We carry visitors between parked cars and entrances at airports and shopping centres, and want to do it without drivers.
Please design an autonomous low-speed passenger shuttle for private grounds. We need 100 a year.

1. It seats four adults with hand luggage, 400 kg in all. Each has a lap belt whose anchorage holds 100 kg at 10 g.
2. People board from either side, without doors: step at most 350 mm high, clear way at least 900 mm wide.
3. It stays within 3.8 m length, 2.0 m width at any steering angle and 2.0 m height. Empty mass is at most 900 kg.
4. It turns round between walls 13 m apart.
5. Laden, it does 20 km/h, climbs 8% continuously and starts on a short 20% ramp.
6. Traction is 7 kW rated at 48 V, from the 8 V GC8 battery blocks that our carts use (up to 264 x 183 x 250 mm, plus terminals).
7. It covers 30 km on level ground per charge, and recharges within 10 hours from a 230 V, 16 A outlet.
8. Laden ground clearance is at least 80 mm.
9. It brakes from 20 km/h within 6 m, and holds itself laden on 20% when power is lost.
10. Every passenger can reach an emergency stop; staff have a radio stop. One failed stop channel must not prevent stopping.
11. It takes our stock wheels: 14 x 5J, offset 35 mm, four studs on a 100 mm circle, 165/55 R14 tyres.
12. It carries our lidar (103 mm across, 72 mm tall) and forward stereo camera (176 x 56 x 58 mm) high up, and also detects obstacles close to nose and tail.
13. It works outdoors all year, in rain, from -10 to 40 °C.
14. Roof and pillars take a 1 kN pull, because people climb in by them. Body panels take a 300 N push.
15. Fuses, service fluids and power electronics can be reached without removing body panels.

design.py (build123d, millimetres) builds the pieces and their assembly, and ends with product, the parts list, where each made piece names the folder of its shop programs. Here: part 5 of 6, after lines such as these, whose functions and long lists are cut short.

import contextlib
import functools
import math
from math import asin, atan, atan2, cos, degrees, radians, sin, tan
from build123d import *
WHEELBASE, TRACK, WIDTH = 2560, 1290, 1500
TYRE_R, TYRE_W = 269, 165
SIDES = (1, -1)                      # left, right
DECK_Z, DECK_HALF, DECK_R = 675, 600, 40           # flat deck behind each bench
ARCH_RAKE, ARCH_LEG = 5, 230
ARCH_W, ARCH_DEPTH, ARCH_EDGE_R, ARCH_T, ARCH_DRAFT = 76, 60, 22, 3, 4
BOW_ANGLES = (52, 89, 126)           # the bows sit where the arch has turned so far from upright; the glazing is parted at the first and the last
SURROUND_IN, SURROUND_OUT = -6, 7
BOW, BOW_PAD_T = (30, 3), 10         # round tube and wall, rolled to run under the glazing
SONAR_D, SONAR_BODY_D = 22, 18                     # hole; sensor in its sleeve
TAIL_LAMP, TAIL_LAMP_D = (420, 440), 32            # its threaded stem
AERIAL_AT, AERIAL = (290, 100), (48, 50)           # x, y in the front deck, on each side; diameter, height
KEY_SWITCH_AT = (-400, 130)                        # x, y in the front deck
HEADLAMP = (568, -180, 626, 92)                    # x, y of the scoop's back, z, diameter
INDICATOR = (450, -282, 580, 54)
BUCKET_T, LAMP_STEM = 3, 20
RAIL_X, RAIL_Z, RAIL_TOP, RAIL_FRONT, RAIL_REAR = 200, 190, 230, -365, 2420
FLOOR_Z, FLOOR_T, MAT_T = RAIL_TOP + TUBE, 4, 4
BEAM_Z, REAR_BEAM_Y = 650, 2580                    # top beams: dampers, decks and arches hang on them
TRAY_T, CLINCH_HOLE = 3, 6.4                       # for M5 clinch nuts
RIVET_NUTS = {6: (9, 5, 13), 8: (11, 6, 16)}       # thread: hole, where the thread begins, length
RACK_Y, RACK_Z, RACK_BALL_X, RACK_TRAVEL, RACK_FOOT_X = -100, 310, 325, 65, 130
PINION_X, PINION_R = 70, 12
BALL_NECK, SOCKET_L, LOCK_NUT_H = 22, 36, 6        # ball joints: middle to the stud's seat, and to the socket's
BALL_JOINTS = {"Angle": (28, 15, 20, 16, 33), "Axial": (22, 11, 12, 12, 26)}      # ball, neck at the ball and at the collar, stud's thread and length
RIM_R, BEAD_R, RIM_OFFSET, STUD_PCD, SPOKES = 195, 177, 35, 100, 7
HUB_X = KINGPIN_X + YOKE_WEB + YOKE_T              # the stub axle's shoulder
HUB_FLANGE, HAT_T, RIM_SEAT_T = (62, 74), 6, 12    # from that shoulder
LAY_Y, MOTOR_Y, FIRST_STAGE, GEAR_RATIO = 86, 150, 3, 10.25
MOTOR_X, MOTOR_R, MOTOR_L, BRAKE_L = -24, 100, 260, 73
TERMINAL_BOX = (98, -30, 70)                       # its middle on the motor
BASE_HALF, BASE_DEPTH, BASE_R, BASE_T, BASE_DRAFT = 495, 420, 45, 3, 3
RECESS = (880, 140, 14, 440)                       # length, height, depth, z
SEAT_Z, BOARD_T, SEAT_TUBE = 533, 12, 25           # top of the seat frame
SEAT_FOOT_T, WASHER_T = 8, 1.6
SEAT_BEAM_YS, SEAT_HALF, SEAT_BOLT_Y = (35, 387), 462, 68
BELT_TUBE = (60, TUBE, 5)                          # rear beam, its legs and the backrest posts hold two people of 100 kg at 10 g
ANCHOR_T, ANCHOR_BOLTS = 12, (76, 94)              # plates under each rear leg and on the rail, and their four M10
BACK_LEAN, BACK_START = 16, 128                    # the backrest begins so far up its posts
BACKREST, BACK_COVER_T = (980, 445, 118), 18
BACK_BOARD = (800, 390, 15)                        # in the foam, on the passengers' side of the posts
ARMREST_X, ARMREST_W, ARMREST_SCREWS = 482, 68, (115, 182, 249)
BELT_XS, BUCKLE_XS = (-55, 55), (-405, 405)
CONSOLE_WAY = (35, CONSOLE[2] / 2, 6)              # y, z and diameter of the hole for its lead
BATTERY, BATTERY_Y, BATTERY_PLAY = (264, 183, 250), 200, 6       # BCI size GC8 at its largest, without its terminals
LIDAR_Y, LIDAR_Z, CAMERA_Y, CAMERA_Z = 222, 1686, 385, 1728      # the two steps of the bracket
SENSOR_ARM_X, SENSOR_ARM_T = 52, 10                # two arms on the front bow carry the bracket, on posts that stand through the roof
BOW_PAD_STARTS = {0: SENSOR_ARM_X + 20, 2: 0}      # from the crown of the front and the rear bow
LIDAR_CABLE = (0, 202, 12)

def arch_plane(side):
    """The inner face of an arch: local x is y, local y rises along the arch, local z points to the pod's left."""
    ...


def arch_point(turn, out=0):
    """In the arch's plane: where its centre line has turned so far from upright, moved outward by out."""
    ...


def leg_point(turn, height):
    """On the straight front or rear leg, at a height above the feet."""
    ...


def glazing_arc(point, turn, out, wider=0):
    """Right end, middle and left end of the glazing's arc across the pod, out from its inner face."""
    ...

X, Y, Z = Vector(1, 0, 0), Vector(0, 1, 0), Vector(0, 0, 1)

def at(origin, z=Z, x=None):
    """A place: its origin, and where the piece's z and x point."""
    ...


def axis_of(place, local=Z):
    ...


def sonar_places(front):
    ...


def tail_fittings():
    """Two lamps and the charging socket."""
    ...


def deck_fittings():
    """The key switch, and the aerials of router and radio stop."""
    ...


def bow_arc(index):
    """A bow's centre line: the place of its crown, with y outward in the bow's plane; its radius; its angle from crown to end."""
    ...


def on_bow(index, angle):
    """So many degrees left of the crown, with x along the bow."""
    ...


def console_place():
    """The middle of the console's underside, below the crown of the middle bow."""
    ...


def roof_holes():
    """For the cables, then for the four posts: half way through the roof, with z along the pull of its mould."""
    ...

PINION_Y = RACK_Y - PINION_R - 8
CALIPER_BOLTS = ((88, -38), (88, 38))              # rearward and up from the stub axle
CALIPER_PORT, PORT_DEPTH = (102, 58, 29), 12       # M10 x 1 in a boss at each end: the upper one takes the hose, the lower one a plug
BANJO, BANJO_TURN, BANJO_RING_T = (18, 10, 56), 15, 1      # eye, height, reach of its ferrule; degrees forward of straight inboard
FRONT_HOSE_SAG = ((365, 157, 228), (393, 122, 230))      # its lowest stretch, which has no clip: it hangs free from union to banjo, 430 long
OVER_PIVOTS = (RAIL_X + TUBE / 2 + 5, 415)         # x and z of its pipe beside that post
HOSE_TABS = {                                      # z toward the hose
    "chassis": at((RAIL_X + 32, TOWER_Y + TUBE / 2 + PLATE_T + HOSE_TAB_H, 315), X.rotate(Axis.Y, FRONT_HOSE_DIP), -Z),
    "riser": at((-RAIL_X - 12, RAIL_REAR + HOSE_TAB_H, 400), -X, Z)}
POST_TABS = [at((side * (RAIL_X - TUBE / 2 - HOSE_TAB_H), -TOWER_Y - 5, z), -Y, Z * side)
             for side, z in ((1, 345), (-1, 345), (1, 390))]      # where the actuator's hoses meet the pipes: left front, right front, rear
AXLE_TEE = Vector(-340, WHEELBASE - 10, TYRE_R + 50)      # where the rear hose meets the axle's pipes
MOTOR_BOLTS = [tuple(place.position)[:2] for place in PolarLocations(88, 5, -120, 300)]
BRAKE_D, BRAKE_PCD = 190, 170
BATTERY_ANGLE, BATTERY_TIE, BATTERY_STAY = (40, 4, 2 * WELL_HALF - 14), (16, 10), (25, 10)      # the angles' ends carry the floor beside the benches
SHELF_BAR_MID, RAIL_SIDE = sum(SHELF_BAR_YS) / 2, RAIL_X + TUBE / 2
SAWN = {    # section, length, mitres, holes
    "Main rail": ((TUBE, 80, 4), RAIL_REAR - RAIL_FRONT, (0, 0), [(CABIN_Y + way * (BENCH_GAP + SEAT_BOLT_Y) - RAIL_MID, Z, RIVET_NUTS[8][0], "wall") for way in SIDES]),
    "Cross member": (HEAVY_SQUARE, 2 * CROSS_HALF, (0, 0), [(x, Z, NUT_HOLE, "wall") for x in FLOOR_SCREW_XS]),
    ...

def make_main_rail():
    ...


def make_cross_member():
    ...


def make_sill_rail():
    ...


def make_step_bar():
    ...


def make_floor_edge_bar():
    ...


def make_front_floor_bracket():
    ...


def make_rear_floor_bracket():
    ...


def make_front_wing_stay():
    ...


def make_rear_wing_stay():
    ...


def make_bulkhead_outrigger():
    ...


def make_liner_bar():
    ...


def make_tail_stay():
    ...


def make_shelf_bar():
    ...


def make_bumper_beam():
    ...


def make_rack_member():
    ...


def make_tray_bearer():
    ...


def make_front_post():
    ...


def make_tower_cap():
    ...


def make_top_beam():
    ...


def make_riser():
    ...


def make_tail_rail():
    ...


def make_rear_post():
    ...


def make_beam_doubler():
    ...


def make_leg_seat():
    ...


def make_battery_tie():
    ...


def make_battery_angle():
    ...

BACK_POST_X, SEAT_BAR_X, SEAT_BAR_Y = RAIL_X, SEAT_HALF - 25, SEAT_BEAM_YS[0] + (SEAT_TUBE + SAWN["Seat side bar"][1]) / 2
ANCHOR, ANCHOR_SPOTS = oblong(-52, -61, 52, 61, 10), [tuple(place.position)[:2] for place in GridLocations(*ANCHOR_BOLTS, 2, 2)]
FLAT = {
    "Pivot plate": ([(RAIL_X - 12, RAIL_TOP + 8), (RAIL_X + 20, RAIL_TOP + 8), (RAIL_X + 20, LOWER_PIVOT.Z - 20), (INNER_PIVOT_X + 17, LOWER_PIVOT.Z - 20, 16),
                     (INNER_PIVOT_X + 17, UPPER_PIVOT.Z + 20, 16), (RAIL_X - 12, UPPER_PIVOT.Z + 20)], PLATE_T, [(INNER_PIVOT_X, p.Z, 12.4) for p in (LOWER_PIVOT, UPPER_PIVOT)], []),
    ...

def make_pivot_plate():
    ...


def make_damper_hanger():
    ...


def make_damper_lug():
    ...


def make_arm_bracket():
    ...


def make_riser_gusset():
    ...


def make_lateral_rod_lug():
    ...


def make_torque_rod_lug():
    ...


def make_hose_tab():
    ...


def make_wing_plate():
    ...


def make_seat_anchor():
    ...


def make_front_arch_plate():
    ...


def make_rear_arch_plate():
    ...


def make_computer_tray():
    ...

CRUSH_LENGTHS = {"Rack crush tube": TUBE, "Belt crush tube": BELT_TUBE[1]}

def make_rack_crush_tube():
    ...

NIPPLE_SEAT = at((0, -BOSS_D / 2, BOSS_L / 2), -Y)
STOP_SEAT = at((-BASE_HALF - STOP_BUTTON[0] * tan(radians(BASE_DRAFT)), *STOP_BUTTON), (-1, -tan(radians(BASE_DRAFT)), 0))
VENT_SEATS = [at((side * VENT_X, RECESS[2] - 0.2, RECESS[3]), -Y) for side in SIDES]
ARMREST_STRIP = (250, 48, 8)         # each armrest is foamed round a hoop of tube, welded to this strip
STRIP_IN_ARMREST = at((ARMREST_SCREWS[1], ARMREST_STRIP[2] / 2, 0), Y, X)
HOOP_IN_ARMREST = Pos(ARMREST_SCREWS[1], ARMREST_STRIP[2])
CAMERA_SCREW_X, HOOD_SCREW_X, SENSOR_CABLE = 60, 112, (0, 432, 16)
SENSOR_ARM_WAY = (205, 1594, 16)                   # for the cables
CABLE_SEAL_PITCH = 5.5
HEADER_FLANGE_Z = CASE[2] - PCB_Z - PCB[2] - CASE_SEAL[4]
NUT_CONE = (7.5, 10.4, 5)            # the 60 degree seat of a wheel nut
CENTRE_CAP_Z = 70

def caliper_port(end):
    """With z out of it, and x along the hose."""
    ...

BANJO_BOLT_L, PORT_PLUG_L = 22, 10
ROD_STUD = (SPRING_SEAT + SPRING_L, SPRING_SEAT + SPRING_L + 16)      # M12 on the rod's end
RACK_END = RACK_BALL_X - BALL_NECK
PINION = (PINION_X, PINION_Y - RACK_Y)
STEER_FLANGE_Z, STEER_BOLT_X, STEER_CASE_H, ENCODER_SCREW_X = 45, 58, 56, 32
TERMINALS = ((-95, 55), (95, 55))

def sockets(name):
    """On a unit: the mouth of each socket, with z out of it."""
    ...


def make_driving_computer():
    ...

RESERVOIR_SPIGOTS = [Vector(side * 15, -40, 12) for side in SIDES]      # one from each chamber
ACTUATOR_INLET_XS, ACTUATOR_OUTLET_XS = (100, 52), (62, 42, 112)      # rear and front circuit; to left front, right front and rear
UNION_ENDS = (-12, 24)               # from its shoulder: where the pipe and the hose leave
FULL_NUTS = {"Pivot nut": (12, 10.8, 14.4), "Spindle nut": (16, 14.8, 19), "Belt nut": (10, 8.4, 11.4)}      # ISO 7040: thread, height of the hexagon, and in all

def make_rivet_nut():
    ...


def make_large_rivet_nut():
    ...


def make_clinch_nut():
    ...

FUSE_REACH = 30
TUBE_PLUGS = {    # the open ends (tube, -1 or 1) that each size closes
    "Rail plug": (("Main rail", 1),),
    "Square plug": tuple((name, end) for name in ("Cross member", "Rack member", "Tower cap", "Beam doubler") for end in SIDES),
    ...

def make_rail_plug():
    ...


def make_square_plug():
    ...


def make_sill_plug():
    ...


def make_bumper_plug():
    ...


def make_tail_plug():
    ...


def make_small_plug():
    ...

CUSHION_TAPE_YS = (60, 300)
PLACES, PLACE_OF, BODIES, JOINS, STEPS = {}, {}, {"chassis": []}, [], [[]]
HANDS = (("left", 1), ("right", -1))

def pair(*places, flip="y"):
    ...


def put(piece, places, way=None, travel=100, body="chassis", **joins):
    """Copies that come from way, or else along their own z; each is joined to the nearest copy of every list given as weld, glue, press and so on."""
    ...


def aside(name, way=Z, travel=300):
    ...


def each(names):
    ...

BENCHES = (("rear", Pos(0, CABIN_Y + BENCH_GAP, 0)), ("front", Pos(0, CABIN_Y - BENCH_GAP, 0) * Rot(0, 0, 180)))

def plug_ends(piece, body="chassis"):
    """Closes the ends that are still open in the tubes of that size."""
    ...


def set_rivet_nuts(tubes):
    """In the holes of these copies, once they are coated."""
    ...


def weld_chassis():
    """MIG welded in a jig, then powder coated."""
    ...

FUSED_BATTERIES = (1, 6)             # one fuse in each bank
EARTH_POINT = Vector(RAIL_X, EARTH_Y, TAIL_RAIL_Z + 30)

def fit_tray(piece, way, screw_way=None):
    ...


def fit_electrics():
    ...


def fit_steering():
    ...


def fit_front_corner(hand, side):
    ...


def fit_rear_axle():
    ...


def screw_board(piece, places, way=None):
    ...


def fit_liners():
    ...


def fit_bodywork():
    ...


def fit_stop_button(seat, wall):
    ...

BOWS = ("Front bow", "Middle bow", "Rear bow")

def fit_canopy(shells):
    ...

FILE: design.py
def fit_bench(name, bench):
    here = lambda *places: [bench * place for place in places]
    up, beam_z = Vector(0, sin(radians(BACK_LEAN)), cos(radians(BACK_LEAN))), SEAT_Z - SEAT_TUBE / 2
    post_foot = Vector(0, SEAT_BEAM_YS[1], SEAT_Z)
    back = at(post_foot + up * BACK_START, X.cross(up), X) * Pos(0, 0, -BELT_TUBE[0] / 2)
    with aside(name + " seat frame", Z, 400):
        beams = put("Seat front beam", here(at((0, SEAT_BEAM_YS[0], beam_z))))
        bars = put("Seat side bar", here(*pair(at((SEAT_BAR_X, SEAT_BAR_Y, beam_z), Z, Y))), weld=[beams])
        legs = put("Seat leg", here(*pair(at((RAIL_X, SEAT_BEAM_YS[0], SEAT_Z - SEAT_TUBE - SAWN["Seat leg"][1] / 2), Y, Z), flip="z")), -Z, weld=[beams])
        put("Seat foot", here(*pair(at((RAIL_X, SEAT_BOLT_Y - 18, RAIL_TOP + SEAT_FOOT_T / 2), Z, Y))), -Z, weld=[legs])
        beams += put("Seat rear beam", here(at(post_foot - Z * (BELT_TUBE[1] / 2))), weld=each(bars))
        put("Belt crush tube", here(*(at(post_foot + Vector(x, 0, -BELT_TUBE[1] / 2), Y, Z) for x in BELT_XS + BUCKLE_XS)), Z, weld=[beams[1:]])
        shoes = [Vector(side * RAIL_X, SEAT_BEAM_YS[1], RAIL_TOP + 2 * ANCHOR_T) for side in SIDES]
        legs = put("Seat rear leg", here(*(at(shoe + Z * (SAWN["Seat rear leg"][1] / 2), X, Z) for shoe in shoes)), -Z, weld=[beams[1:]])
        plates = put("Seat shoe", here(*(Pos(shoe - Z * (ANCHOR_T / 2)) for shoe in shoes)), -Z, weld=[legs])
        for way in (Y, -Y):
            put("Seat gusset", here(*(at(shoe + way * (BELT_TUBE[0] / 2), way.cross(Z), way) for shoe in shoes)), axis_of(bench, way), 40, weld=[legs, plates])
        posts = put("Backrest post", here(*(at(post_foot + X * (side * BACK_POST_X) + up * (SAWN["Backrest post"][1] / 2), -X, up) for side in SIDES)), Z, weld=[beams[1:]])
        set_rivet_nuts(bars + posts)
        for piece in TUBE_PLUGS:
            plug_ends(piece)
    put("Foot bolt", here(*pair(Pos(RAIL_X, SEAT_BOLT_Y, RAIL_TOP + SEAT_FOOT_T))), travel=60)
    put("Anchor bolt", here(*(Pos(shoe + spot) for shoe in shoes for spot in ANCHOR_SPOTS)), travel=60)
    with aside(name + " bench base"):
        base = put("Bench base", [bench], glue=[["Floor-1"]])
        put("Kick pad", here(at((0, RECESS[2] - 2.3, RECESS[3]), -Y)), glue=[base])
        fit_stop_button(bench * STOP_SEAT, BASE_T)
    put("Vent grille", here(*VENT_SEATS), glue=[base])
    with aside(name + " seat", [Z * 5, axis_of(bench, -Y) * 300]):
        board = put("Seat board", here(Pos(0, 0, SEAT_Z + BOARD_T / 2)))
        for hand, side in HANDS:
            place = bench * at((side * ARMREST_X, 0, SEAT_Z + BOARD_T), X, Y)
            with aside(f"{name} {hand} armrest"):
                strip = put("Armrest strip", [place * STRIP_IN_ARMREST])
                hoop = put("Armrest hoop", [place * HOOP_IN_ARMREST], Z, weld=[strip])
                put("Armrest", [place], Z, overmould=[hoop, strip])
        screw_board("Panel screw", here(*pair(*(at((ARMREST_X, y, SEAT_Z), -Z) for y in ARMREST_SCREWS))))
    screw_board("Seat screw", here(*(Pos(x, y, SEAT_Z + BOARD_T) for x, y, _ in FLAT["Seat board"][2][:4])))
    tapes = put("Cushion tape", here(*(Pos(0, y, SEAT_Z + BOARD_T) for y in CUSHION_TAPE_YS)), glue=[board])
    put("Cushion", here(Pos(0, 0, SEAT_Z + BOARD_T)), glue=each(tapes))      # it peels off at the tapes; four screws then free the board over the batteries
    put("Belt tongue strap", here(*(Pos(x, 0) for x in BELT_XS)), [Z * 10, axis_of(bench, -Y) * 0.5, Z * 400])
    put("Belt buckle strap", here(*(Pos(x, 0) for x in BUCKLE_XS)), travel=200)
    put("Belt bolt", here(*(Pos(x, SEAT_BEAM_YS[1], SEAT_Z + 3) for x in BELT_XS + BUCKLE_XS)))
    put("Belt nut", here(*(at((x, SEAT_BEAM_YS[1], SEAT_Z - BELT_TUBE[1]), -Z) for x in BELT_XS + BUCKLE_XS)), travel=25)
    face = back * Pos(0, 0, BELT_TUBE[0] + BACK_BOARD[2])
    board = put("Backrest board", here(face * Pos(0, 0, -BACK_BOARD[2] / 2)))
    screw_board("Backrest screw", here(*(face * Pos(x, y) for x, y, _ in FLAT["Backrest board"][2])))
    backrest = put("Backrest", here(back), [axis_of(bench * back) * 10, axis_of(bench * back, Y) * 400], glue=[board])
    put("Lumbar pad", here(back * Pos(0, 0, BACKREST[2])), travel=200, glue=[backrest])
    put("Backrest cover", here(back * Rot(0, 180, 0)), [axis_of(bench * back) * -10, axis_of(bench * back, Y) * 450], glue=[backrest, *each(posts)])


def fit_wheels(hubs):
    for body, hub in hubs.items():
        middle = hub * Pos(0, 0, TRACK / 2 - HUB_X)
        with aside(body, axis_of(hub)):
            rim = put("Rim", [middle], body=body)
            put("Tyre", [middle], travel=200, body=body, press=[rim])
            put("Centre cap", [middle * Pos(0, 0, CENTRE_CAP_Z)], body=body, press=[rim])
        put("Wheel nut", [middle * place * Pos(0, 0, RIM_OFFSET + RIM_SEAT_T) for place in PolarLocations(STUD_PCD / 2, 4)], body=body)


def fit_all():
    weld_chassis()
    fit_electrics()
    fit_steering()
    hubs = {f"{hand} front wheel": fit_front_corner(hand, side) for hand, side in HANDS}
    hubs.update(zip(("left rear wheel", "right rear wheel"), fit_rear_axle()))
    fit_liners()
    shells = fit_bodywork()
    fit_tray("Front tray", -Z)
    for name, bench in BENCHES:
        fit_bench(name, bench)
    fit_canopy(shells)
    fit_wheels(hubs)


# ======== What each piece is

def made(material, finish, *names, **more):
    return {name: {"folder": name.lower().replace(" ", "_"), "material": material, "finish": finish, **more} for name in names}


def bought(what, material, finish, **grams):
    return {name.replace("_", " "): {"bought": what, "material": material, "finish": finish, "grams": mass} for name, mass in grams.items()}


def thread(male, d, start, end, pitch=None):
    return {"male": male, "d": d, "pitch": pitch or {5: 0.8, 6: 1, 8: 1.25, 10: 1.5, 12: 1.75, 16: 2}[d], "from": start, "to": end}


STEEL, BLACK, WHITE, CREAM, BROWN = "structural steel S355", "#1c1d20 paint", "#f5f5f8 plastic", "#f1e9d6 plastic", "#a8623a plastic"
TRANSAXLE = "rear axle reducer 10.25:1, two helical stages with differential, half shafts, drum brakes and link brackets"
RACK_SET = "steering rack and pinion set, 130 mm travel"
STEERING_MOTOR = "brushless steering worm gear motor 12 V 400 W, 18:1, 60 N m, through shaft, with rotor encoder and CAN driver"
TRACTION_MOTOR = "AC traction motor 48 V 7 kW, 33 N m, 100 N m peak, with encoder and thermistor"
ARM_BUSH = "rubber-bonded spherical suspension bush 12 x 36 x 40"
LOCKED = " with nylon patch"
LIDAR, CAMERA = "16-channel lidar 103 x 72, 12 V 8 W", "stereo camera 12 V 4 W, Ethernet"
PIECES = {
    **made("ASA", WHITE, "Nose", "Tail", "Left sill", "Right sill", "Left arch cover", "Right arch cover"),
    **made("ASA", "#c9d3da plastic", "Front pillar liner", "Front roof liner", "Rear roof liner", "Rear pillar liner"),
    **made("ABS", "black plastic", *(f"{hand} {end} wheel arch liner" for hand in ("Left", "Right") for end in ("front", "rear"))),
    **made("PA12", "#f5f5f8 paint", "Sensor plinth", "Roof console", *(f"{hand} {piece}" for hand in ("Left", "Right") for piece in ("headlamp bucket", "indicator bucket", "front arch foot", "rear arch foot"))),
    **made("acrylic", "clear #1596c8 plastic", "Windscreen", "Roof pane", "Rear pane"),
    **made(STEEL, BLACK, *SAWN, *CRUSH_LENGTHS, "Battery angle", "Pivot plate", "Damper hanger", "Damper lug", "Arm bracket", "Riser gusset", "Lateral rod lug", "Front arch plate", "Rear arch plate",
           "Torque rod lug", "Steering arm", "Caliper bracket", "Kingpin boss", "Knuckle rib", "Hose tab", "Wing plate", "Seat anchor", "Seat shoe", "Seat gusset"),
    **made("alloy steel 42CrMo4", BLACK, "Stub axle"),
    **made(STEEL, "#f5f5f8 paint", *(bow + " shoe" for bow in BOWS), "Sensor arm", "Console plate"),
    **made("mild steel S235", BLACK, "Knuckle yoke"),
    **made("mild steel S235", "#f5f5f8 paint", "Arch tube", "Front bow", "Middle bow", "Rear bow"),
    **made("mild steel S235", "zinc steel", "Armrest strip", "Armrest hoop", "Bearing spacer"),
    **made("steel C45", "zinc steel", "Tie rod", "Lateral rod", "Torque rod", "Hub"),
    **made("alloy steel 42CrMo4", "blackened steel", "Kingpin", "Inner pivot sleeve", "Outer pivot sleeve"),
    **made("spring steel", "#b3261e paint", "Front spring", "Rear spring"),
    **made("aluminium 5052-H32", "aluminium", "Floor", "Front tray", "Computer tray", "Service shelf", "Switchgear tray", "Inverter tray", "Controller lid"),
    **made("aluminium 5052-H32", "#e4e5e8 paint", "Sensor bracket", "Camera hood"),
    **made("rubber EPDM", "#85807b rubber", "Floor mat"),
    **made("rubber EPDM", "#4b4868 rubber", "Rub strip"),
    **made("rubber EPDM", "#a8623a rubber", "Kick pad"),
    **made("aluminium 5052-H32", "#f5f5f8 paint", "Front hatch", "Rear hatch", "Tail hatch"),
    **made("foam", "black rubber", "Bumper pad", "Front hatch gasket", "Rear hatch gasket", "Tail hatch gasket"),
    **made("rubber EPDM", "black rubber", "Wing pad", "Controller gasket", "Header gasket"),
    **made("ASA", CREAM, "Bench base"),
    **made("plywood", "#f1e9d6 paint", "Seat board", "Backrest board"),
    **made("foam", CREAM, "Cushion", "Backrest", "Backrest cover", "Armrest", "Console pad", "Sensor arm pad"),      # self-skinning polyurethane
    **made("foam", BROWN, "Lumbar pad"),
    **made("PA12", "dark grey plastic", "Controller case"),
    **made("FR4", "green plastic", "Controller board"),
    **made("rubber", "black rubber", "Windscreen surround", "Roof surround", "Rear surround"),      # cold-curing polyurethane
    **bought("tubeless tyre 165/55 R14 72V", "rubber", "black rubber", Tyre=6000),
    **bought("alloy wheel 14 x 5J ET35, 4 x 100", "aluminium A356", "#b4b6bb paint", Rim=6400),
    **bought("wheel centre cap 60", "ABS", "#2b3038 plastic", Centre_cap=18),
    **bought("brake disc 220 x 10, 4 x 100", "cast iron", "steel", Brake_disc=2900),
    **bought("brake drum 180, 4 x 100", "cast iron", BLACK, Brake_drum=2700),
    **bought("floating hydraulic brake caliper with pads, piston 34, two ports M10 x 1", "cast iron", "dark grey paint", Caliper=1500),
    **bought("brake hose banjo end 10", "steel", "zinc steel", Banjo=35),
    **bought("banjo bolt M10 x 1 x 22 with bleed screw", "steel", "zinc steel", Banjo_bolt=22),
    **bought("blanking plug M10 x 1 x 10", "steel", "zinc steel", Port_plug=16),
    **bought("copper sealing washer DIN 7603 A 10 x 14 x 1", "copper", "copper", Banjo_ring=0.7),
    **bought("taper roller bearing 32006, 30 x 55 x 17", "bearing steel 100Cr6", "ground steel", Bearing_outer_ring=56, Bearing_inner_ring=114),
    **bought("shim pack 30 x 36 x 1, in steps of 0.025", "spring steel", "steel", Bearing_shim=2),
    **bought("grease nipple DIN 71412 A M6", "steel", "zinc steel", Grease_nipple=3),
    **bought("rotary shaft seal 38 x 55 x 7, type A, nbr", "rubber NBR", "black rubber", Hub_seal=12),
    **bought("hub grease cap 55", "steel DC01", "zinc steel", Dust_cap=46),
    **bought("flanged sintered bush 16 x 22 x 12, flange 28 x 3", "sintered bronze", "bronze", Pivot_bush=19),
    **bought("square-section sealing ring 28 x 32 x 4, nbr", "rubber NBR", "black rubber", Pivot_seal=1),
    **bought("flanged sintered bush 20 x 26 x 25, flange 32 x 3", "sintered bronze", "bronze", Kingpin_bush=42),
    **bought("coil-over damper 360, stroke 70, with spherical eye", "steel", BLACK, Front_damper_body=1200, Front_damper_rod=320, Front_damper_core=70),
    **bought("coil-over damper 360, stroke 90, with spherical eye", "steel", BLACK, Rear_damper_body=1150, Rear_damper_rod=320, Rear_damper_core=70),
    **bought("progressive bump rubber 40 x 62 for a 14 mm rod, 7 kN at 28 mm", "rubber NR", "#c9a24a rubber", Front_spring_aid=50),
    **bought("progressive bump rubber 40 x 80 for a 14 mm rod, 5 kN at 36 mm", "rubber NR", "#c9a24a rubber", Rear_spring_aid=65),
    **bought("coil-over spherical top eye with spring seat 78, M12", "steel", "zinc steel", Damper_top_mount=360, Top_mount_core=70),
    **bought("angle ball joint, ball 28, stud M16 10.9, shank M12", "steel", "zinc steel", Angle_socket=150, Angle_ball_stud=170),
    **bought("axial ball joint M12, rack end", "steel", "zinc steel", Axial_socket=110, Axial_ball_stud=80),
    **bought(RACK_SET, "aluminium A380", "aluminium", Rack_housing=1900),
    **bought(RACK_SET, "steel C45", "ground steel", Rack_bar=2100, Rack_pinion=260),
    **bought("steering rack bellows boot 42 / 14, with a clip at each end", "rubber EPDM", "black rubber", Rack_boot=70, Rack_boot_end=12),
    **bought(STEERING_MOTOR, "aluminium A380", "dark grey paint", Steering_motor=3900, Steering_worm_wheel=500),
    **bought("absolute multi-turn steering angle encoder 12 V, hollow shaft, CAN", "PA6", "black plastic", Steering_encoder=50, Steering_encoder_rotor=10),
    **bought(TRANSAXLE, "steel", BLACK, Axle_case=23000),
    **bought(TRANSAXLE, "case-hardening steel 16MnCr5", "ground steel", Differential=4200, Lay_shaft=1600, Input_pinion=600, Left_half_shaft=4900, Right_half_shaft=5400),
    **bought(TRACTION_MOTOR, "aluminium A380", BLACK, Traction_stator=21000),
    **bought(TRACTION_MOTOR, "steel", "steel", Traction_rotor=13000),
    **bought("spring-applied brake 100 N m, 12 V 55 W, 190 x 73, with hand release", "steel", "zinc steel", Holding_brake=9000, Holding_brake_disc=500),
    **bought("deep-cycle lead-acid battery GC8, 8 V 150 Ah", "PP", "#8d9094 plastic", Battery=29000),
    **bought("fanless driving computer 12 V 120 W, IP67", "aluminium", "dark grey paint", Driving_computer=4200),
    **bought("4G router with Ethernet switch, 12 V 8 W, IP67", "aluminium", BLACK, Router=300),
    **bought("two-channel safety relay 12 V 3 W with cross monitoring, instant and delayed contacts, IP67", "PA6-GF30", "yellow plastic", Safety_relay=400),
    **bought("radio emergency stop receiver 12 V 2 W, two safety contacts, IP67", "PA6-GF30", "yellow plastic", Radio_stop_receiver=200),
    **bought("blade fuse box 12 V with 100 A main relay, IP67", "PA6-GF30", "black plastic", Fuse_box=600),
    **bought("key switch 22 mm, 12 V 5 A, IP65", "PA6", "black plastic", Key_switch=60),
    **bought("sealed 35-way board header, 17 A a pin, keyed, IP67", "PBT-GF30", "black plastic", Controller_header=45),
    **bought("twin-chamber brake fluid reservoir 0.15 l, cap with level switch", "PP", "white plastic", Brake_reservoir=120),
    **bought("brake hose bulkhead end M16 x 1.5 for 4.75 pipe", "steel", "zinc steel", Hose_union=50),
    **bought("bulkhead nut M16 x 1.5" + LOCKED, "steel", "zinc steel", Union_nut=14),
    **bought("round vent grille 106 for an 86 mm hole", "ASA", "#b9b4ac plastic", Vent_grille=25),
    **bought("satellite and inertial navigation unit 12 V 3 W, IP67", "aluminium", "#b3261e paint", Inertial_unit=150),
    **bought("sealed lead-acid battery 12 V 9 Ah in its holder, with fuse", "ABS", "black plastic", Backup_battery=2800),
    **bought("horn 12 V 18 W", "ABS", "black plastic", Horn=220),
    **bought("electric brake actuator 12 V 200 W, 19 mm tandem cylinder, a pressure sensor in each circuit, CAN, wired stop and fluid level inputs, IP67", "aluminium", "aluminium", Brake_actuator=3200),
    **bought("traction inverter 48 V 450 A, CAN, with sealed plugs, IP67", "aluminium", "aluminium", Inverter=3400),
    **bought("battery charger 48 V 25 A, sealed", "aluminium", "aluminium", Charger=3800),
    **bought("DC converter 48 V to 13.8 V, 80 A, with remote on, IP67", "aluminium", "aluminium", Converter=1800),
    **bought("contactor box 48 V with service switch, precharge and fuses of 300, 40 and 30 A, with sealed plugs, IP67", "PA6-GF30", "black plastic", Contactor_box=1900),
    **bought(LIDAR, "aluminium", "aluminium", Lidar_base=330, Lidar_cap=150),
    **bought(LIDAR, "PC", "#0d1512 plastic", Lidar_window=350),
    **bought(CAMERA, "aluminium", "#e4e5e8 paint", Stereo_camera=600),
    **bought(CAMERA, "PC", "black plastic", Camera_lens=40),
    **bought("satellite antenna 72, stud mount, self-adhesive", "ASA", WHITE, Satellite_antenna=110),
    **bought("ultrasonic distance sensor 18, 12 V", "PBT-GF30", "#3a3c42 plastic", Ultrasonic_sensor=20),
    **bought("silicone decoupling sleeve 18 x 22 for an ultrasonic sensor", "silicone", "#3a3c42 rubber", Sensor_sleeve=2),
    **bought("rubber grommet for a 16 mm hole in a 4 mm panel", "rubber EPDM", "black rubber", Grommet=1),
    **bought("elastic polyurethane glazing adhesive, bead 24 x 4", "rubber", "black rubber", Arch_bead=430),
    **{f"{bow} bead": {"bought": f"elastic polyurethane glazing adhesive, bead 20 wide for the {bow.lower()}", "material": "rubber", "finish": "black rubber", "grams": grams}
       for bow, grams in zip(BOWS, (130, 260, 130))},
    **bought("elastic polyurethane sealant, 3 ml", "rubber", "black rubber", Post_seal=3),
    **bought("split sealing insert 22 for three 4 mm cables", "rubber EPDM", "black rubber", Cable_seal=4),
    **bought("slit foam padding tube 30 x 10, 460 long", "foam", "#f5f5f8 rubber", Front_bow_pad=40),
    **bought("slit foam padding tube 30 x 10, 515 long", "foam", "#f5f5f8 rubber", Rear_bow_pad=45),
    **bought("double-sided acrylic foam tape 24 x 3", "foam", "dark grey rubber", Sill_tape=55),
    **bought("self-adhesive EPDM foam tape 25 x 6", "foam", "black rubber", Battery_packing=20),
    **bought(ARM_BUSH, "rubber NR", "black rubber", Arm_bush=30),
    **bought(ARM_BUSH, "steel", "zinc steel", Arm_bush_core=70),
    **bought("LED headlamp 70, 12 V 10 W", "PC", "chrome", Headlamp=190),
    **bought("LED indicator lamp 36, amber, 12 V 2 W", "PC", "#f0a84a plastic", Indicator_lamp=35),
    **bought("LED tail, stop and indicator lamp 95, 12 V 4 W", "PC", "#b3161a plastic", Tail_lamp=160),
    **bought("charging inlet 16 A with flange 75, cap and plug-detect contact, IP55", "PA6", "black plastic", Charging_socket=120),
    **bought("4G dome antenna 48 x 50, stud M22, needs no ground plane, with coaxial lead, IP67", "ASA", "black plastic", Router_aerial=90),
    **bought("433 MHz dome antenna 48 x 50, stud M22, needs no ground plane, with coaxial lead, IP67", "ASA", "black plastic", Radio_stop_aerial=90),
    **bought("emergency stop button 22 mm, 40 mm head, twist release, 2 NC", "PA6", "red plastic", Stop_button=56),
    **bought("panel nut M22 x 1.5", "PA6", "grey plastic", Stop_button_nut=4),
    **bought("yellow sealing disc 60 for a stop button", "rubber EPDM", "yellow rubber", Stop_button_seal=5),
    **bought("lap belt, tongue half, with anchor plate", "steel and polyester webbing", "#23262b plastic", Belt_tongue_strap=260),
    **bought("lap belt, buckle half, with anchor plate", "steel and polyester webbing", "#23262b plastic", Belt_buckle_strap=290),
    **bought("hexagon bolt ISO 4014 M12 x 80, 10.9", "steel", "zinc steel", Pivot_bolt=85),
    **bought("hexagon bolt ISO 4014 M12 x 120, 10.9", "steel", "zinc steel", Upright_bolt=120),
    **{name: {"bought": f"nylon-insert lock nut ISO 7040 M{FULL_NUTS[name][0]}, class 10", "material": "steel", "finish": "zinc steel", "grams": grams}
       for name, grams in (("Pivot nut", 17), ("Spindle nut", 38), ("Belt nut", 11))},
    **bought("wheel nut M12, 60 degree cone", "steel", "zinc steel", Wheel_nut=22),
    **bought("hardened washer 17 x 40 x 6", "steel", "zinc steel", Hub_washer=48),
    **bought("washer ISO 7093 M6", "steel", "zinc steel", Large_washer=3),
    **bought("rivet nut M6, flush head", "steel", "zinc steel", Rivet_nut=4),
    **bought("rivet nut M8, flush head", "steel", "zinc steel", Large_rivet_nut=6),
    **bought("slotted rivet nut M6 for plastics, flat head", "steel", "zinc steel", Deck_rivet_nut=5),
    **bought("panel nut M20 x 1.5", "PA6", "black plastic", Lamp_nut=2),
    **bought("panel nut M32 x 1.5", "PA6", "black plastic", Ring_nut=11),
    **bought("closed-cell EPDM foam gasket 32 x 46 x 5", "foam", "black rubber", Panel_gasket=1),
    **bought("battery terminal clamp with fuse, 58 V 300 A", "PA6-GF30", "red plastic", Terminal_fuse=90),
    **bought("self-adhesive hook-and-loop tape 50", "PA6", "black plastic", Cushion_tape=25),
    **{name: {"bought": "ribbed plug for tube {} x {} x {}".format(*SAWN[ends[0][0]][0]), "material": "TPE", "finish": "black rubber", "grams": 8} for name, ends in TUBE_PLUGS.items()},
    **bought("rubber washer 8 x 20 x 3", "rubber EPDM", "black rubber", Deck_washer=1),
    **bought("spacer sleeve 6.2 x 8 x 7.5", "steel", "zinc steel", Mount_sleeve=1),
    **bought("hexagon bolt 1/4-20 UNC x 7/16" + LOCKED, "stainless steel 304", "stainless steel", Lidar_bolt=6),
    **{name: {"bought": standard} for name, standard in {
        "Anchor bolt": "ISO4017 M10x25" + LOCKED, "Rack bolt": "ISO4017 M10x60" + LOCKED, "Gear bolt": "ISO4017 M8x20" + LOCKED, "Caliper bolt": "ISO4017 M10x30" + LOCKED,
        "Belt bolt": "ISO4017 M10x60", "Arch bolt": "ISO4762 M10x45" + LOCKED, "Motor bolt": "ISO4762 M8x30" + LOCKED, "Foot bolt": "ISO4017 M8x25" + LOCKED,
        "Wheel stud": "ISO4762 M12x45" + LOCKED, "Brake screw": "ISO4762 M8x90" + LOCKED, "Seat screw": "ISO7380 M6x25" + LOCKED, "Earth screw": "ISO7380 M6x16" + LOCKED,
        "Backrest screw": "ISO7380 M6x30" + LOCKED, "Panel screw": "ISO7380 M6x20" + LOCKED, "Tray screw": "ISO7380 M6x16" + LOCKED, "Unit screw": "ISO4762 M5x10" + LOCKED, "Lidar dowel": "ISO2338 4x8", "Board screw": "TAPPING 2.9x9.5",
        "Clamp nut": "ISO7040 M8", "Clinch nut": "CLINCH M5", "Lock nut": "ISO4035 M12",
        "Spindle washer": "ISO7089 M16", "Pivot washer": "ISO7089 M12", "Battery rod": "ROD M8x280"}.items()}}
STUDS = [tuple(place.position)[:2] for place in PolarLocations(STUD_PCD / 2, 4)]
THREADS = {
    "Battery tie": [thread(False, 8, Z * (BATTERY_TIE[1] / 2), Z * (-BATTERY_TIE[1] / 2))],
    "Armrest strip": [thread(False, 6, (y - ARMREST_SCREWS[1], 0, ARMREST_STRIP[2] / 2), (y - ARMREST_SCREWS[1], 0, -ARMREST_STRIP[2] / 2)) for y in ARMREST_SCREWS],
    "Kingpin boss": [thread(False, 6, NIPPLE_SEAT.position, NIPPLE_SEAT.position + Y * 8)],
    **{f"{kind} damper rod": [thread(True, 12, Z * ROD_STUD[0], Z * ROD_STUD[1])] for kind in ("Front", "Rear")},
    "Damper top mount": [thread(False, 12, Z * ROD_STUD[0], Z * (ROD_STUD[1] + 0.6))],
    "Caliper": [*(thread(False, 10, (*p, 0), (*p, 20)) for p in CALIPER_BOLTS),
                *(thread(False, 10, caliper_port(end).position, caliper_port(end).position - Y * (end * PORT_DEPTH), 1) for end in SIDES)],
    "Banjo bolt": [thread(True, 10, Z * -BANJO[1], Z * -BANJO_BOLT_L, 1)],
    "Port plug": [thread(True, 10, (0, 0, 0), Z * -PORT_PLUG_L, 1)],
    **{name: [thread(False, d, (0, 0, 0), Z * height)] for name, (d, _, height) in FULL_NUTS.items()},
    **{f"{kind} ball stud": [thread(True, d, Z * BALL_NECK, Z * (BALL_NECK + length))] for kind, (*_, d, length) in BALL_JOINTS.items()},
    **{f"{kind} socket": [thread(True, 12, way * SOCKET_L, way * (SOCKET_L + LOCK_NUT_H + 20))] for kind, way in (("Angle", X), ("Axial", -Z))},
    "Rack housing": [*(thread(False, 10, (side * RACK_FOOT_X, 0, FLOOR_Z - RACK_Z), (side * RACK_FOOT_X, 0, FLOOR_Z - RACK_Z + 24)) for side in SIDES),
                     *(thread(False, 8, (PINION[0] + side * STEER_BOLT_X, PINION[1], STEER_FLANGE_Z), (PINION[0] + side * STEER_BOLT_X, PINION[1], STEER_FLANGE_Z - 14)) for side in SIDES)],
    "Rack bar": [thread(False, 12, X * (side * RACK_END), X * (side * (RACK_END - 30))) for side in SIDES],
    "Steering motor": [thread(False, 5, (side * ENCODER_SCREW_X, 0, STEER_CASE_H), (side * ENCODER_SCREW_X, 0, STEER_CASE_H - 9)) for side in SIDES],
    "Grease nipple": [thread(True, 6, (0, 0, 0), (0, 0, -5.5))],
    "Hose union": [thread(True, 16, (0, 0, 0), Z * UNION_ENDS[0], 1.5)],
    "Union nut": [thread(False, 16, (0, 0, 0), (0, 0, 6), 1.5)],
    **{f"{hand} half shaft": [thread(True, 12, (*p, HUB_X + HUB_FLANGE[1]), (*p, HUB_X + HUB_FLANGE[1] + 33)) for p in STUDS] for hand in ("Left", "Right")},
    "Traction stator": [*(thread(False, 8, (*p, 0), (*p, 20)) for p in MOTOR_BOLTS),
                        *(thread(False, 8, place.position + Z * MOTOR_L, place.position + Z * (MOTOR_L - 20)) for place in PolarLocations(BRAKE_PCD / 2, 3))],
    "Lidar base": [thread(False, 6.35, (0, 0, 0), (0, 0, 9), 1.27)],
    "Lidar bolt": [thread(True, 6.35, (0, 0, 0), (0, 0, -11), 1.27)],
    "Stereo camera": [thread(False, 5, (side * CAMERA_SCREW_X, 0, 0), (side * CAMERA_SCREW_X, 0, 9)) for side in SIDES],
    **{name: [thread(True, 12, Z * (30 - length), Z * -length)] for name, length in (("Pivot bolt", 80), ("Upright bolt", 120))},
    "Wheel nut": [thread(False, 12, Z * -NUT_CONE[2], Z * 12)],
    **{name: [thread(False, d, Z * -RIVET_NUTS[d][1], Z * -RIVET_NUTS[d][2])] for name, d in (("Rivet nut", 6), ("Deck rivet nut", 6), ("Large rivet nut", 8))},
    **{name: [thread(True, LAMP_STEM, (0, 0, 0), (0, 0, -14), 1.5)] for name in ("Headlamp", "Indicator lamp")},
    "Tail lamp": [thread(True, TAIL_LAMP_D, (0, 0, 0), (0, 0, -26), 1.5)],
    "Lamp nut": [thread(False, LAMP_STEM, (0, 0, 0), (0, 0, 6), 1.5)],
    "Ring nut": [thread(False, TAIL_LAMP_D, (0, 0, 0), (0, 0, 10), 1.5)],
    **{name: [thread(True, 22, (0, 0, 0), (0, 0, -14), 1.5)] for name in ("Stop button", "Key switch", "Router aerial", "Radio stop aerial")},
    "Stop button nut": [thread(False, 22, (0, 0, 0), (0, 0, 6), 1.5)]}
for piece_name, piece_threads in THREADS.items():
    PIECES[piece_name]["threads"] = piece_threads


# ======== Cables and brake lines

EARTH, POWER, FEED, SIGNAL, PIPE, HOSE = "green and yellow rubber", "#e8641b rubber", "#b3261e rubber", "black rubber", "steel", "#141414 rubber"
TRUNK_Z, LOOM_Z = 215, 450           # under the cross members; under the service shelf
DROP_YS, OVER_TUB_Z = (36, 338), 262      # before and behind that shelf; through the front bulkhead
RISE_Y, GAP_Y, UNDER_TRAY_Z = 2402, REAR_BEAM_Y, 455      # behind the rear bulkhead; between the tail's trays


def cable(d, finish, *runs):
    """Each run is a list of corners, clipped to the chassis or to the body named first; the cable hangs free from run to run. Clips and plugs are left out"""
    through = []
    for run in runs:
        body, points = (run[0], run[1:]) if isinstance(run[0], str) else ("chassis", run)
        points = [Vector(p) for p in points]
        legs = [b - a for a, b in zip(points, points[1:])]
        through.append([body, points[0], legs[0].normalized()])
        for corner, before, after in zip(points[1:], legs, legs[1:]):
            reach = 3.4 * d * tan(radians(before.get_angle(after)) / 2)
            through += [[body, corner + leg.normalized() * way, leg.normalized()] for leg, way in ((before, -reach), (after, reach)) if reach > 0.2]
        through.append([body, points[-1], legs[-1].normalized()])
    return {"d": d, "finish": finish, "through": through}


def plug(name, index, lead):
    """The mouth of a unit's socket, and a point so far out of it."""
    place = PLACE_OF[name + "-1"] * sockets(name)[index]
    return [place.position, (place * Pos(0, 0, lead)).position]


def from_header(index, z):
    """A lead out of the controller's plug, and down behind the shelf to a height."""
    mouth = (PLACE_OF["Controller header-1"] * Pos(8 * (index // 2 - 3), 6 - 12 * (index % 2), HEADER_FLANGE_Z)).position
    top, back = mouth.Z + 50 + 12 * (index % 2), DROP_YS[1] - 12 + 12 * (index % 2)
    return [mouth, Vector(mouth.X, mouth.Y, top), Vector(mouth.X, back, top), Vector(mouth.X, back, z)]


def over(points, z):
    return [*points, Vector(points[-1].X, points[-1].Y, z)]


def service_loop(mouth, high, low, reach=75):
    """Down to a unit on the front tray, with slack for the tray to be let down to the ground."""
    return [(mouth.X, mouth.Y - reach, high), (mouth.X, mouth.Y - reach, low + 10), (mouth.X, mouth.Y, low), mouth]


def to_trunk(points, x):
    """From behind the shelf through the front bulkhead, and down to its place in the trunk."""
    return [*points, (points[-1].X, 430, OVER_TUB_Z), (points[-1].X, 490, TRUNK_Z), (x, 620, TRUNK_Z)]


def terminal(battery, side):
    """The flank of a battery's post that looks toward +x (1) or -x (-1)."""
    posts = [(PLACE_OF[f"Battery-{battery}"] * Pos(*p, BATTERY[2] + 14)).position for p in TERMINALS]
    return max(posts, key=lambda p: side * p.X) + X * (side * 9)


def to_tail(x, socket):
    """From the trunk up behind the rear bulkhead, under the tray and into a socket on the back of a unit."""
    mouth = socket[0]
    return [(x, RISE_Y, TRUNK_Z), (x, RISE_Y, UNDER_TRAY_Z), (mouth.X, GAP_Y, UNDER_TRAY_Z), (mouth.X, GAP_Y, mouth.Z), mouth]


def power_cables():
    box = lambda index, lead=10: plug("Contactor box", index, lead)

    def bank_end(battery, side, way, x):
        post = terminal(battery, side) + Vector(-side * 9, way * 9, 0)
        y, z = post.Y + way * (56 + 13 * (side > 0)), 380 + 15 * side
        return [post, (post.X, y, post.Z), (post.X, y, z), (x, y, z), (x, y, TRUNK_Z)]

    cables = [cable(12, POWER, [terminal(a, 1) + X * ((FUSE_REACH - 9) * (a in FUSED_BATTERIES)), terminal(b, -1)]) for a, b in ((1, 2), (2, 3), (6, 5), (5, 4))]
    cables += [cable(12, POWER, bank_end(1, -1, 1, -134) + bank_end(6, -1, -1, -134)[::-1]),
               cable(12, POWER, bank_end(3, 1, 1, -134) + to_tail(-134, box(3))),
               cable(12, POWER, bank_end(4, 1, -1, -118) + to_tail(-118, box(4))),
               *(cable(d, finish, [box(k)[0], plug("Inverter", k, 10)[0]]) for k, (d, finish) in enumerate(((7, SIGNAL), (12, POWER), (12, POWER)))),
               cable(10, POWER, [box(9)[0], plug("Charger", 0, 10)[0]]),
               cable(9, POWER, [*service_loop(plug("Converter", 0, 1)[0], LOOM_Z, 320, 85)[::-1], (166, -240, LOOM_Z), (166, 364, LOOM_Z), (166, 364, TRUNK_Z), *to_tail(166, box(8))])]
    terminals = Vector(MOTOR_X - TERMINAL_BOX[2], WHEELBASE + MOTOR_Y + TERMINAL_BOX[0] + 16, TYRE_R - TERMINAL_BOX[1] - 38)
    for index, d, finish, x in ((3, 6, SIGNAL, -40), (4, 12, POWER, -26), (5, 12, POWER, 0), (6, 12, POWER, 26)):      # encoder, U, V, W
        mouth, corner = plug("Inverter", index, 54)
        end, clip = terminals + X * x, Vector(corner.X, terminals.Y + 100, 380)
        loop = [end + Vector(0, 100, -30), end + Vector(0, 100, -85), end - Z * 85, end]      # it hangs free, and rolls as the axle rises and falls
        cables.append(cable(d, finish, [mouth, corner, corner - Z * 105, clip + Z * 8, clip - Z * 12], ["rear axle", *loop]))
    mouth, corner = box(5, GAP_Y - 2528)
    brake = Vector(MOTOR_X - MOTOR_L - 35, WHEELBASE + MOTOR_Y, TYRE_R)
    cables.append(cable(6, SIGNAL, [mouth, corner, (mouth.X, GAP_Y, 480), (-100, 2860, 480), (-130, 2860, 420)],
                        ["rear axle", brake + Vector(110, 190, -40), brake + Vector(0, 150, -40), brake + Vector(0, 86, -40)]))
    inlet = lambda x, back: [(tail_fittings()[2] * Pos(x, 0, z)).position for z in (-26, -back)]
    mains, detect = plug("Charger", 1, 34), box(7, 100)
    return cables + [cable(9, SIGNAL, [*inlet(0, 85), (300, 2840, 606), *over(mains, 606)[::-1]]),
                     cable(4, SIGNAL, inlet(-10, 70) + over(detect, 600)[::-1]),
                     cable(4, EARTH, [*inlet(11, 100), EARTH_POINT + Vector(130, 0, 2.5), EARTH_POINT + Vector(5, 0, 2.5)])]

def nose_cables():
    above = lambda name, index, z: over(plug(name, index, 1)[:1], z)
    fused = lambda index, z: over(plug("Fuse box", index, DROP_YS[1] - 277), z)
    driver, brake = Vector(PINION_X - 120, PINION_Y - 52, RACK_Z + STEER_FLANGE_Z + 92), PLACE_OF["Brake actuator-1"].position + Vector(0, -26, 76)
    encoder = Vector(PINION_X, PINION_Y + 36, RACK_Z + STEER_FLANGE_Z + STEER_CASE_H + 9)
    key = Vector(*KEY_SWITCH_AT, DECK_Z - 35) + X * 10
    cables = [
        cable(14, FEED, fused(3, 422) + [(130, 0, 422), (130, -370, 422)] + above("Converter", 1, 422)[::-1]),
        cable(12, FEED, above("Fuse box", 5, 645) + above("Backup battery", 0, 645)[::-1]),
        cable(4, SIGNAL, above("Fuse box", 6, 658) + [(-160, 205, 658), key + X * 60, key]),
        cable(8, FEED, above("Fuse box", 4, 600) + over(from_header(13, 0)[:1], 600)[::-1]),
        cable(10, FEED, fused(0, LOOM_Z) + [(driver.X - 10, 20, LOOM_Z), (driver.X - 10, -80, 500)] + over([driver - X * 10], 500)[::-1]),
        cable(8, FEED, fused(1, 440) + [(82, -180, 440)] + service_loop(brake + X * 17, 440, 325)),
        cable(8, FEED, fused(2, 350) + over(plug("Driving computer", 0, 32), 350)[::-1]),
        cable(5, SIGNAL, from_header(12, 370) + over(plug("Driving computer", 1, 20), 370)[::-1]),
        cable(5, SIGNAL, from_header(10, 475) + over([driver + X * 14], 475)[::-1]),
        cable(5, SIGNAL, from_header(8, 465) + service_loop(brake + X * 6, 465, 325)),
        cable(4, SIGNAL, above("Brake reservoir", 0, 595) + [(92, 30, 595), (92, 30, 490)] + service_loop(brake - X * 19, 480, 315, 50)),
        cable(4, SIGNAL, over([driver + Vector(34, 20, 0)], 465) + over([encoder, encoder + Y * 20], 465)[::-1]),
        cable(6, SIGNAL, over(plug("Driving computer", 3, 21), 330) + above("Router", 2, 330)[::-1]),
        cable(5, SIGNAL, over(plug("Driving computer", 2, 24), 330) + above("Inertial unit", 0, 330)[::-1]),
        cable(4, SIGNAL, from_header(6, 480) + over(plug("Horn", 0, 20), 480)[::-1]),
        cable(8, SIGNAL, from_header(1, 360) + above("Safety relay", 1, 360)[::-1]),
        cable(5, SIGNAL, above("Safety relay", 2, 458) + service_loop(brake - X * 9, 458, 325, 50)),
        cable(5, SIGNAL, above("Safety relay", 3, 325) + above("Radio stop receiver", 0, 325)[::-1])]
    for side, place, socket in zip(SIDES, deck_fittings()[1:], (("Router", 3), ("Radio stop receiver", 1))):
        stud, inboard = place.position - Z * 14, (side * (RAIL_SIDE + 10), AERIAL_AT[1])
        cables.append(cable(5, SIGNAL, [stud, stud - Z * 30, (*inboard, 570), (*inboard, 412), (side * 120, AERIAL_AT[1], 412), *above(*socket, 412)[::-1]]))
    for side, index in zip(SIDES, (4, 2)):
        headlamp, indicator = (Vector(side * x, y + 14, z) for x, y, z, _ in (HEADLAMP, INDICATOR))
        feed, link = headlamp + X * (side * 4), headlamp - X * (side * 4)
        cables += [cable(5, SIGNAL, [*from_header(index, 470), (side * 140, -110, 470), (side * 140, -110, 640), (feed.X, -110, 640), feed + Y * 25, feed]),
                   cable(4, SIGNAL, [link, link + Y * 25, (indicator.X, link.Y + 25, indicator.Z + 30), indicator + Y * 30, indicator])]
    return cables


def sonar_cables():
    """The sensors hang in chains on one supply and one bus; the leads leave their stems sideways."""
    def stem(place, toward):
        middle, out = (place * Pos(0, 0, -20)).position, axis_of(place)
        way = Vector(toward) - middle
        return middle + (way - out * way.dot(out)).normalized() * (SONAR_BODY_D / 2)

    nose, tail = sonar_places(True), sonar_places(False)
    cables = [cable(4, SIGNAL, [stem(end[a], end[b].position), stem(end[b], end[a].position)]) for end in (nose, tail) for a, b in ((0, 1), (0, 2), (1, 3))]
    return cables + [
        cable(4, SIGNAL, [*from_header(0, 484), (0, -240, 484), (173, -380, 484), stem(nose[0], (173, -380, 484))]),
        cable(4, SIGNAL, [*from_header(3, 490), (100, 345, 490), (650, 345, 490), stem(nose[4], (650, 345, 490))]),
        cable(4, SIGNAL, [stem(nose[4], (650, 345, 400)), (650, 345, 470), (-650, 345, 470), stem(nose[5], (-650, 345, 400))]),
        cable(4, SIGNAL, [*from_controller(7, 130), (130, RISE_Y, TRUNK_Z), (130, RISE_Y, 442), (160, 2925, 442), stem(tail[0], (160, 2925, 442))])]


def from_controller(index, x):
    return to_trunk(from_header(index, OVER_TUB_Z), x)


def control_cables():
    lamp_lead = lambda index, beside: [(tail_fittings()[index] * Pos(0, beside, z)).position for z in (-26, -50)]
    left, link, right = lamp_lead(0, 8), lamp_lead(0, -8), lamp_lead(1, -8)
    cables = [cable(9, SIGNAL, from_controller(11, 154) + to_tail(154, plug("Contactor box", 6, 10))),
              cable(6, SIGNAL, [*from_controller(9, 142), (142, RISE_Y, TRUNK_Z), (142, RISE_Y, 424), (170, 2800, 424), (left[1].X, 2800, 424), *left[::-1]]),
              cable(5, SIGNAL, [*link, (350, 2880, 430), (-350, 2880, 430), *right[::-1]])]
    for (_, bench), index, x in zip(BENCHES, (4, 5), (-102, 106)):
        back = (bench * STOP_SEAT * Pos(0, 0, -45.5)).position
        mouth, top = plug("Safety relay", index, 30)
        start = [mouth, top, (top.X, DROP_YS[1] + 20, top.Z), Vector(top.X, DROP_YS[1] + 20, OVER_TUB_Z)]
        cables.append(cable(6, SIGNAL, [*to_trunk(start, x), (x, back.Y, TRUNK_Z), (x, back.Y, back.Z), back]))
    return cables


def down_pillar(side, index, k, socket):
    """The k-th lead along the back of a bow, inside the arch cover to its front foot, along the top beam and under the shelf."""
    in_arch = lambda point, depth=ARCH_DEPTH / 2 + 6 * k: arch_plane(side).from_local_coords(point + Z * (side * depth))
    turn, sweep = BOW_ANGLES[index], bow_arc(index)[2]
    entry, foot, mouth, y = arch_point(turn + 0.6 * k, -28), in_arch(leg_point(ARCH_RAKE, -150) + X * 21), socket[0], 65 + 6 * k
    under = Y.rotate(Axis.X, 45 + 9 * k - turn) * (BOW[0] / 2 + BOW_PAD_T * (index in BOW_PAD_STARTS) + 3)
    return [*(on_bow(index, side * sweep * share).position + under for share in (0.2, 0.5, 0.8)), in_arch(entry, -40), in_arch(entry),
            *(in_arch(arch_point(t, -22)) for t in (84, 79, *range(76, 11, -8), ARCH_RAKE) if t < turn - 3),
            foot, (foot.X, y, BEAM_Z), (side * 260, y, BEAM_Z), (mouth.X, DROP_YS[0], BEAM_Z), (mouth.X, DROP_YS[0], 395), (mouth.X, mouth.Y, 395), mouth]


def roof_cables():
    """Through plinth, roof and the left sensor arm, along the front bow and into the left pillar; from the console along the middle bow into the right one."""
    on_roof = lambda turn, x, lift=4: glazing_arc(arch_point(turn), turn, SURROUND_OUT + lift)[1] + X * x
    seal, hole_y = roof_holes()[0].position, SENSOR_CABLE[1]
    under_bracket = lambda x: [(x, hole_y, CAMERA_Z - 10), on_roof(76, x), on_roof(69, x), on_roof(65, x), seal + Vector(x, 0, 28)]
    starts = ([(-4, CAMERA_Y + 28, CAMERA_Z + 30), (-4, hole_y, CAMERA_Z + 30), *under_bracket(-4)],
              [(0, LIDAR_CABLE[1], LIDAR_Z)],
              [(4, CAMERA_Y + 5, CAMERA_Z + 64), (4, hole_y, CAMERA_Z + 64), *under_bracket(4)])
    cables = []
    for k, start, (unit, index) in zip((-1, 0, 1), starts, (("Router", 0), ("Router", 1), ("Inertial unit", 1))):
        x, y, z = CABLE_SEAL_PITCH * k, SENSOR_ARM_WAY[0] + 4 * k, SENSOR_ARM_WAY[1]
        through = [seal + Vector(x, 0, 8), (x, seal.Y, z), (SENSOR_ARM_X - 15, y, z), (SENSOR_ARM_X + 25, y, z)]
        cables.append(cable(4, SIGNAL, start + through + down_pillar(1, 0, k, plug(unit, index, 1))))
    in_console, (y, z, _) = lambda *point: console_place().position + Vector(point), CONSOLE_WAY
    link = [in_console(0, end * y, height) for end, height in ((1, z - 10), (1, 7), (-1, 7), (-1, z - 10))]      # under the bow, from button to button
    return cables + [cable(4, SIGNAL, link), cable(5, SIGNAL, [in_console(-10, y, z), in_console(-70, y, z), *down_pillar(-1, 1, 0, plug("Safety relay", 0, 1))])]


def brake_lines():
    """Steel pipe between fixed points; a hose with slack to each caliper, to the rear axle, and to the actuator, whose tray is let down for service."""
    actuator, reservoir = (PLACE_OF[name].position for name in ("Brake actuator-1", "Brake reservoir-1"))
    end = lambda tab, which, lead: [(tab * Pos(0, 0, TRAY_T / 2 + UNION_ENDS[which] + z)).position for z in (0, lead)]
    on_axle, plate_x, lines = lambda x, y=-25, z=27: (x, WHEELBASE + y, TYRE_R + z), HUB_X + 14, []
    for spigot, x in zip(RESERVOIR_SPIGOTS, ACTUATOR_INLET_XS):
        mouth, inlet = reservoir + spigot, actuator + Vector(x, 0, 65)
        lines.append(cable(7, HOSE, [mouth, mouth - Y * 30, (mouth.X, -150, 470), *service_loop(inlet, 430, 315)]))
    for tab, x, y in zip(POST_TABS, ACTUATOR_OUTLET_XS, (-310, -350, -330)):
        union = end(tab, 1, 0)[0]
        outlet = over([actuator + Vector(x, out, 36) for out in (-17, -47)], union.Z)
        lines.append(cable(8, HOSE, [*outlet, (x, y, union.Z), (union.X, y, union.Z), union]))
    for k, ((hand, side), tab) in enumerate(zip(HANDS, POST_TABS), 1):
        here = lambda *points: [Vector(side * p.X, p.Y, p.Z) for p in map(Vector, points)]
        banjo = [(PLACE_OF[f"Banjo-{k}"] * Pos(BANJO[2] + lead, 0, BANJO[1] / 2)).position for lead in (5, 0)]
        inlet, (x, z) = end(HOSE_TABS["chassis"], 0, -29), OVER_PIVOTS
        lines += [cable(4.75, PIPE, end(tab, 0, -24) + here((192, -110, 345), (192, 60, 345), (x, 135, z), (x, inlet[0].Y, z), *inlet[::-1])),
                  cable(10, HOSE, here(*end(HOSE_TABS["chassis"], 1, 5)), here(*FRONT_HOSE_SAG), [f"{hand} knuckle", *banjo])]
    front, riser = end(POST_TABS[2], 0, -540), end(HOSE_TABS["riser"], 0, -18)
    return lines + [
        cable(4.75, PIPE, [*over(front, 190), (174, 440, 190), (174, 2300, 190), (-156, 2300, 190), (-156, RISE_Y + 14, 190), (-156, RISE_Y + 14, 305), *over(riser, 345)[::-1]]),
        cable(10, HOSE, [*end(HOSE_TABS["riser"], 1, 110), (-375, 2455, 360)], ["rear axle", AXLE_TEE - Y * 20, AXLE_TEE - Y * 12]),
        cable(4.75, PIPE, ["rear axle", AXLE_TEE - X * 12, AXLE_TEE - X * 25, on_axle(-395, -22, 34), on_axle(-plate_x, -22, 34)]),
        cable(4.75, PIPE, ["rear axle", AXLE_TEE + X * 12, on_axle(-90, -10, 50), on_axle(-30, -25, 98), on_axle(130, -25, 98), on_axle(185, -30, 26), on_axle(plate_x, -30, 26)])]


def harness():
    return power_cables() + nose_cables() + sonar_cables() + control_cables() + roof_cables() + brake_lines()


if __name__ == "__main__":
    fit_all()
    copies = lambda piece, name: [place * piece for place in PLACES[name]]
    assembly = Compound(children=[
        *copies(make_main_rail(), "Main rail"),  # Main rail
        *copies(make_tray_bearer(), "Tray bearer"),  # Tray bearer
        *copies(make_cross_member(), "Cross member"),  # Cross member
        *copies(make_sill_rail(), "Sill rail"),  # Sill rail
        *copies(make_step_bar(), "Step bar"),  # Step bar
        *copies(make_bumper_beam(), "Bumper beam"),  # Bumper beam
        *copies(make_rack_member(), "Rack member"),  # Rack member
        *copies(make_rack_crush_tube(), "Rack crush tube"),  # Rack crush tube
        *copies(make_battery_angle(), "Battery angle"),  # Battery angle
        *copies(make_battery_tie(), "Battery tie"),  # Battery tie
        *copies(make_seat_anchor(), "Seat anchor"),  # Seat anchor
        *copies(make_arm_bracket(), "Arm bracket"),  # Arm bracket
        *copies(make_front_post(), "Front post"),  # Front post
        *copies(make_pivot_plate(), "Pivot plate"),  # Pivot plate
        *copies(make_hose_tab(), "Hose tab"),  # Hose tab
        *copies(make_shelf_bar(), "Shelf bar"),  # Shelf bar
        *copies(make_tower_cap(), "Tower cap"),  # Tower cap
        *copies(make_riser(), "Riser"),  # Riser
        *copies(make_lateral_rod_lug(), "Lateral rod lug"),  # Lateral rod lug
        *copies(make_torque_rod_lug(), "Torque rod lug"),  # Torque rod lug
        *copies(make_tail_rail(), "Tail rail"),  # Tail rail
        *copies(make_riser_gusset(), "Riser gusset"),  # Riser gusset
        *copies(make_rear_post(), "Rear post"),  # Rear post
        *copies(make_beam_doubler(), "Beam doubler"),  # Beam doubler
        *copies(make_top_beam(), "Top beam"),  # Top beam
        *copies(make_damper_hanger(), "Damper hanger"),  # Damper hanger
        *copies(make_damper_lug(), "Damper lug"),  # Damper lug
        *copies(make_front_arch_plate(), "Front arch plate"),  # Front arch plate
        *copies(make_leg_seat(), "Leg seat"),  # Leg seat
        *copies(make_rear_arch_plate(), "Rear arch plate"),  # Rear arch plate
        *copies(make_floor_edge_bar(), "Floor edge bar"),  # Floor edge bar
        *copies(make_front_floor_bracket(), "Front floor bracket"),  # Front floor bracket
        *copies(make_front_wing_stay(), "Front wing stay"),  # Front wing stay
        *copies(make_liner_bar(), "Liner bar"),  # Liner bar
        *copies(make_wing_plate(), "Wing plate"),  # Wing plate
        *copies(make_bulkhead_outrigger(), "Bulkhead outrigger"),  # Bulkhead outrigger
        *copies(make_rear_floor_bracket(), "Rear floor bracket"),  # Rear floor bracket
        *copies(make_rear_wing_stay(), "Rear wing stay"),  # Rear wing stay
        *copies(make_tail_stay(), "Tail stay"),  # Tail stay
        *copies(make_rivet_nut(), "Rivet nut"),  # Rivet nut
        *copies(make_large_rivet_nut(), "Large rivet nut"),  # Large rivet nut
        *copies(make_rail_plug(), "Rail plug"),  # Rail plug
        *copies(make_square_plug(), "Square plug"),  # Square plug
        *copies(make_sill_plug(), "Sill plug"),  # Sill plug
        *copies(make_bumper_plug(), "Bumper plug"),  # Bumper plug
        *copies(make_tail_plug(), "Tail plug"),  # Tail plug
        *copies(make_small_plug(), "Small plug"),  # Small plug
        *copies(make_computer_tray(), "Computer tray"),  # Computer tray
        *copies(make_clinch_nut(), "Clinch nut"),  # Clinch nut
        *copies(make_driving_computer(), "Driving computer"),  # Driving computer
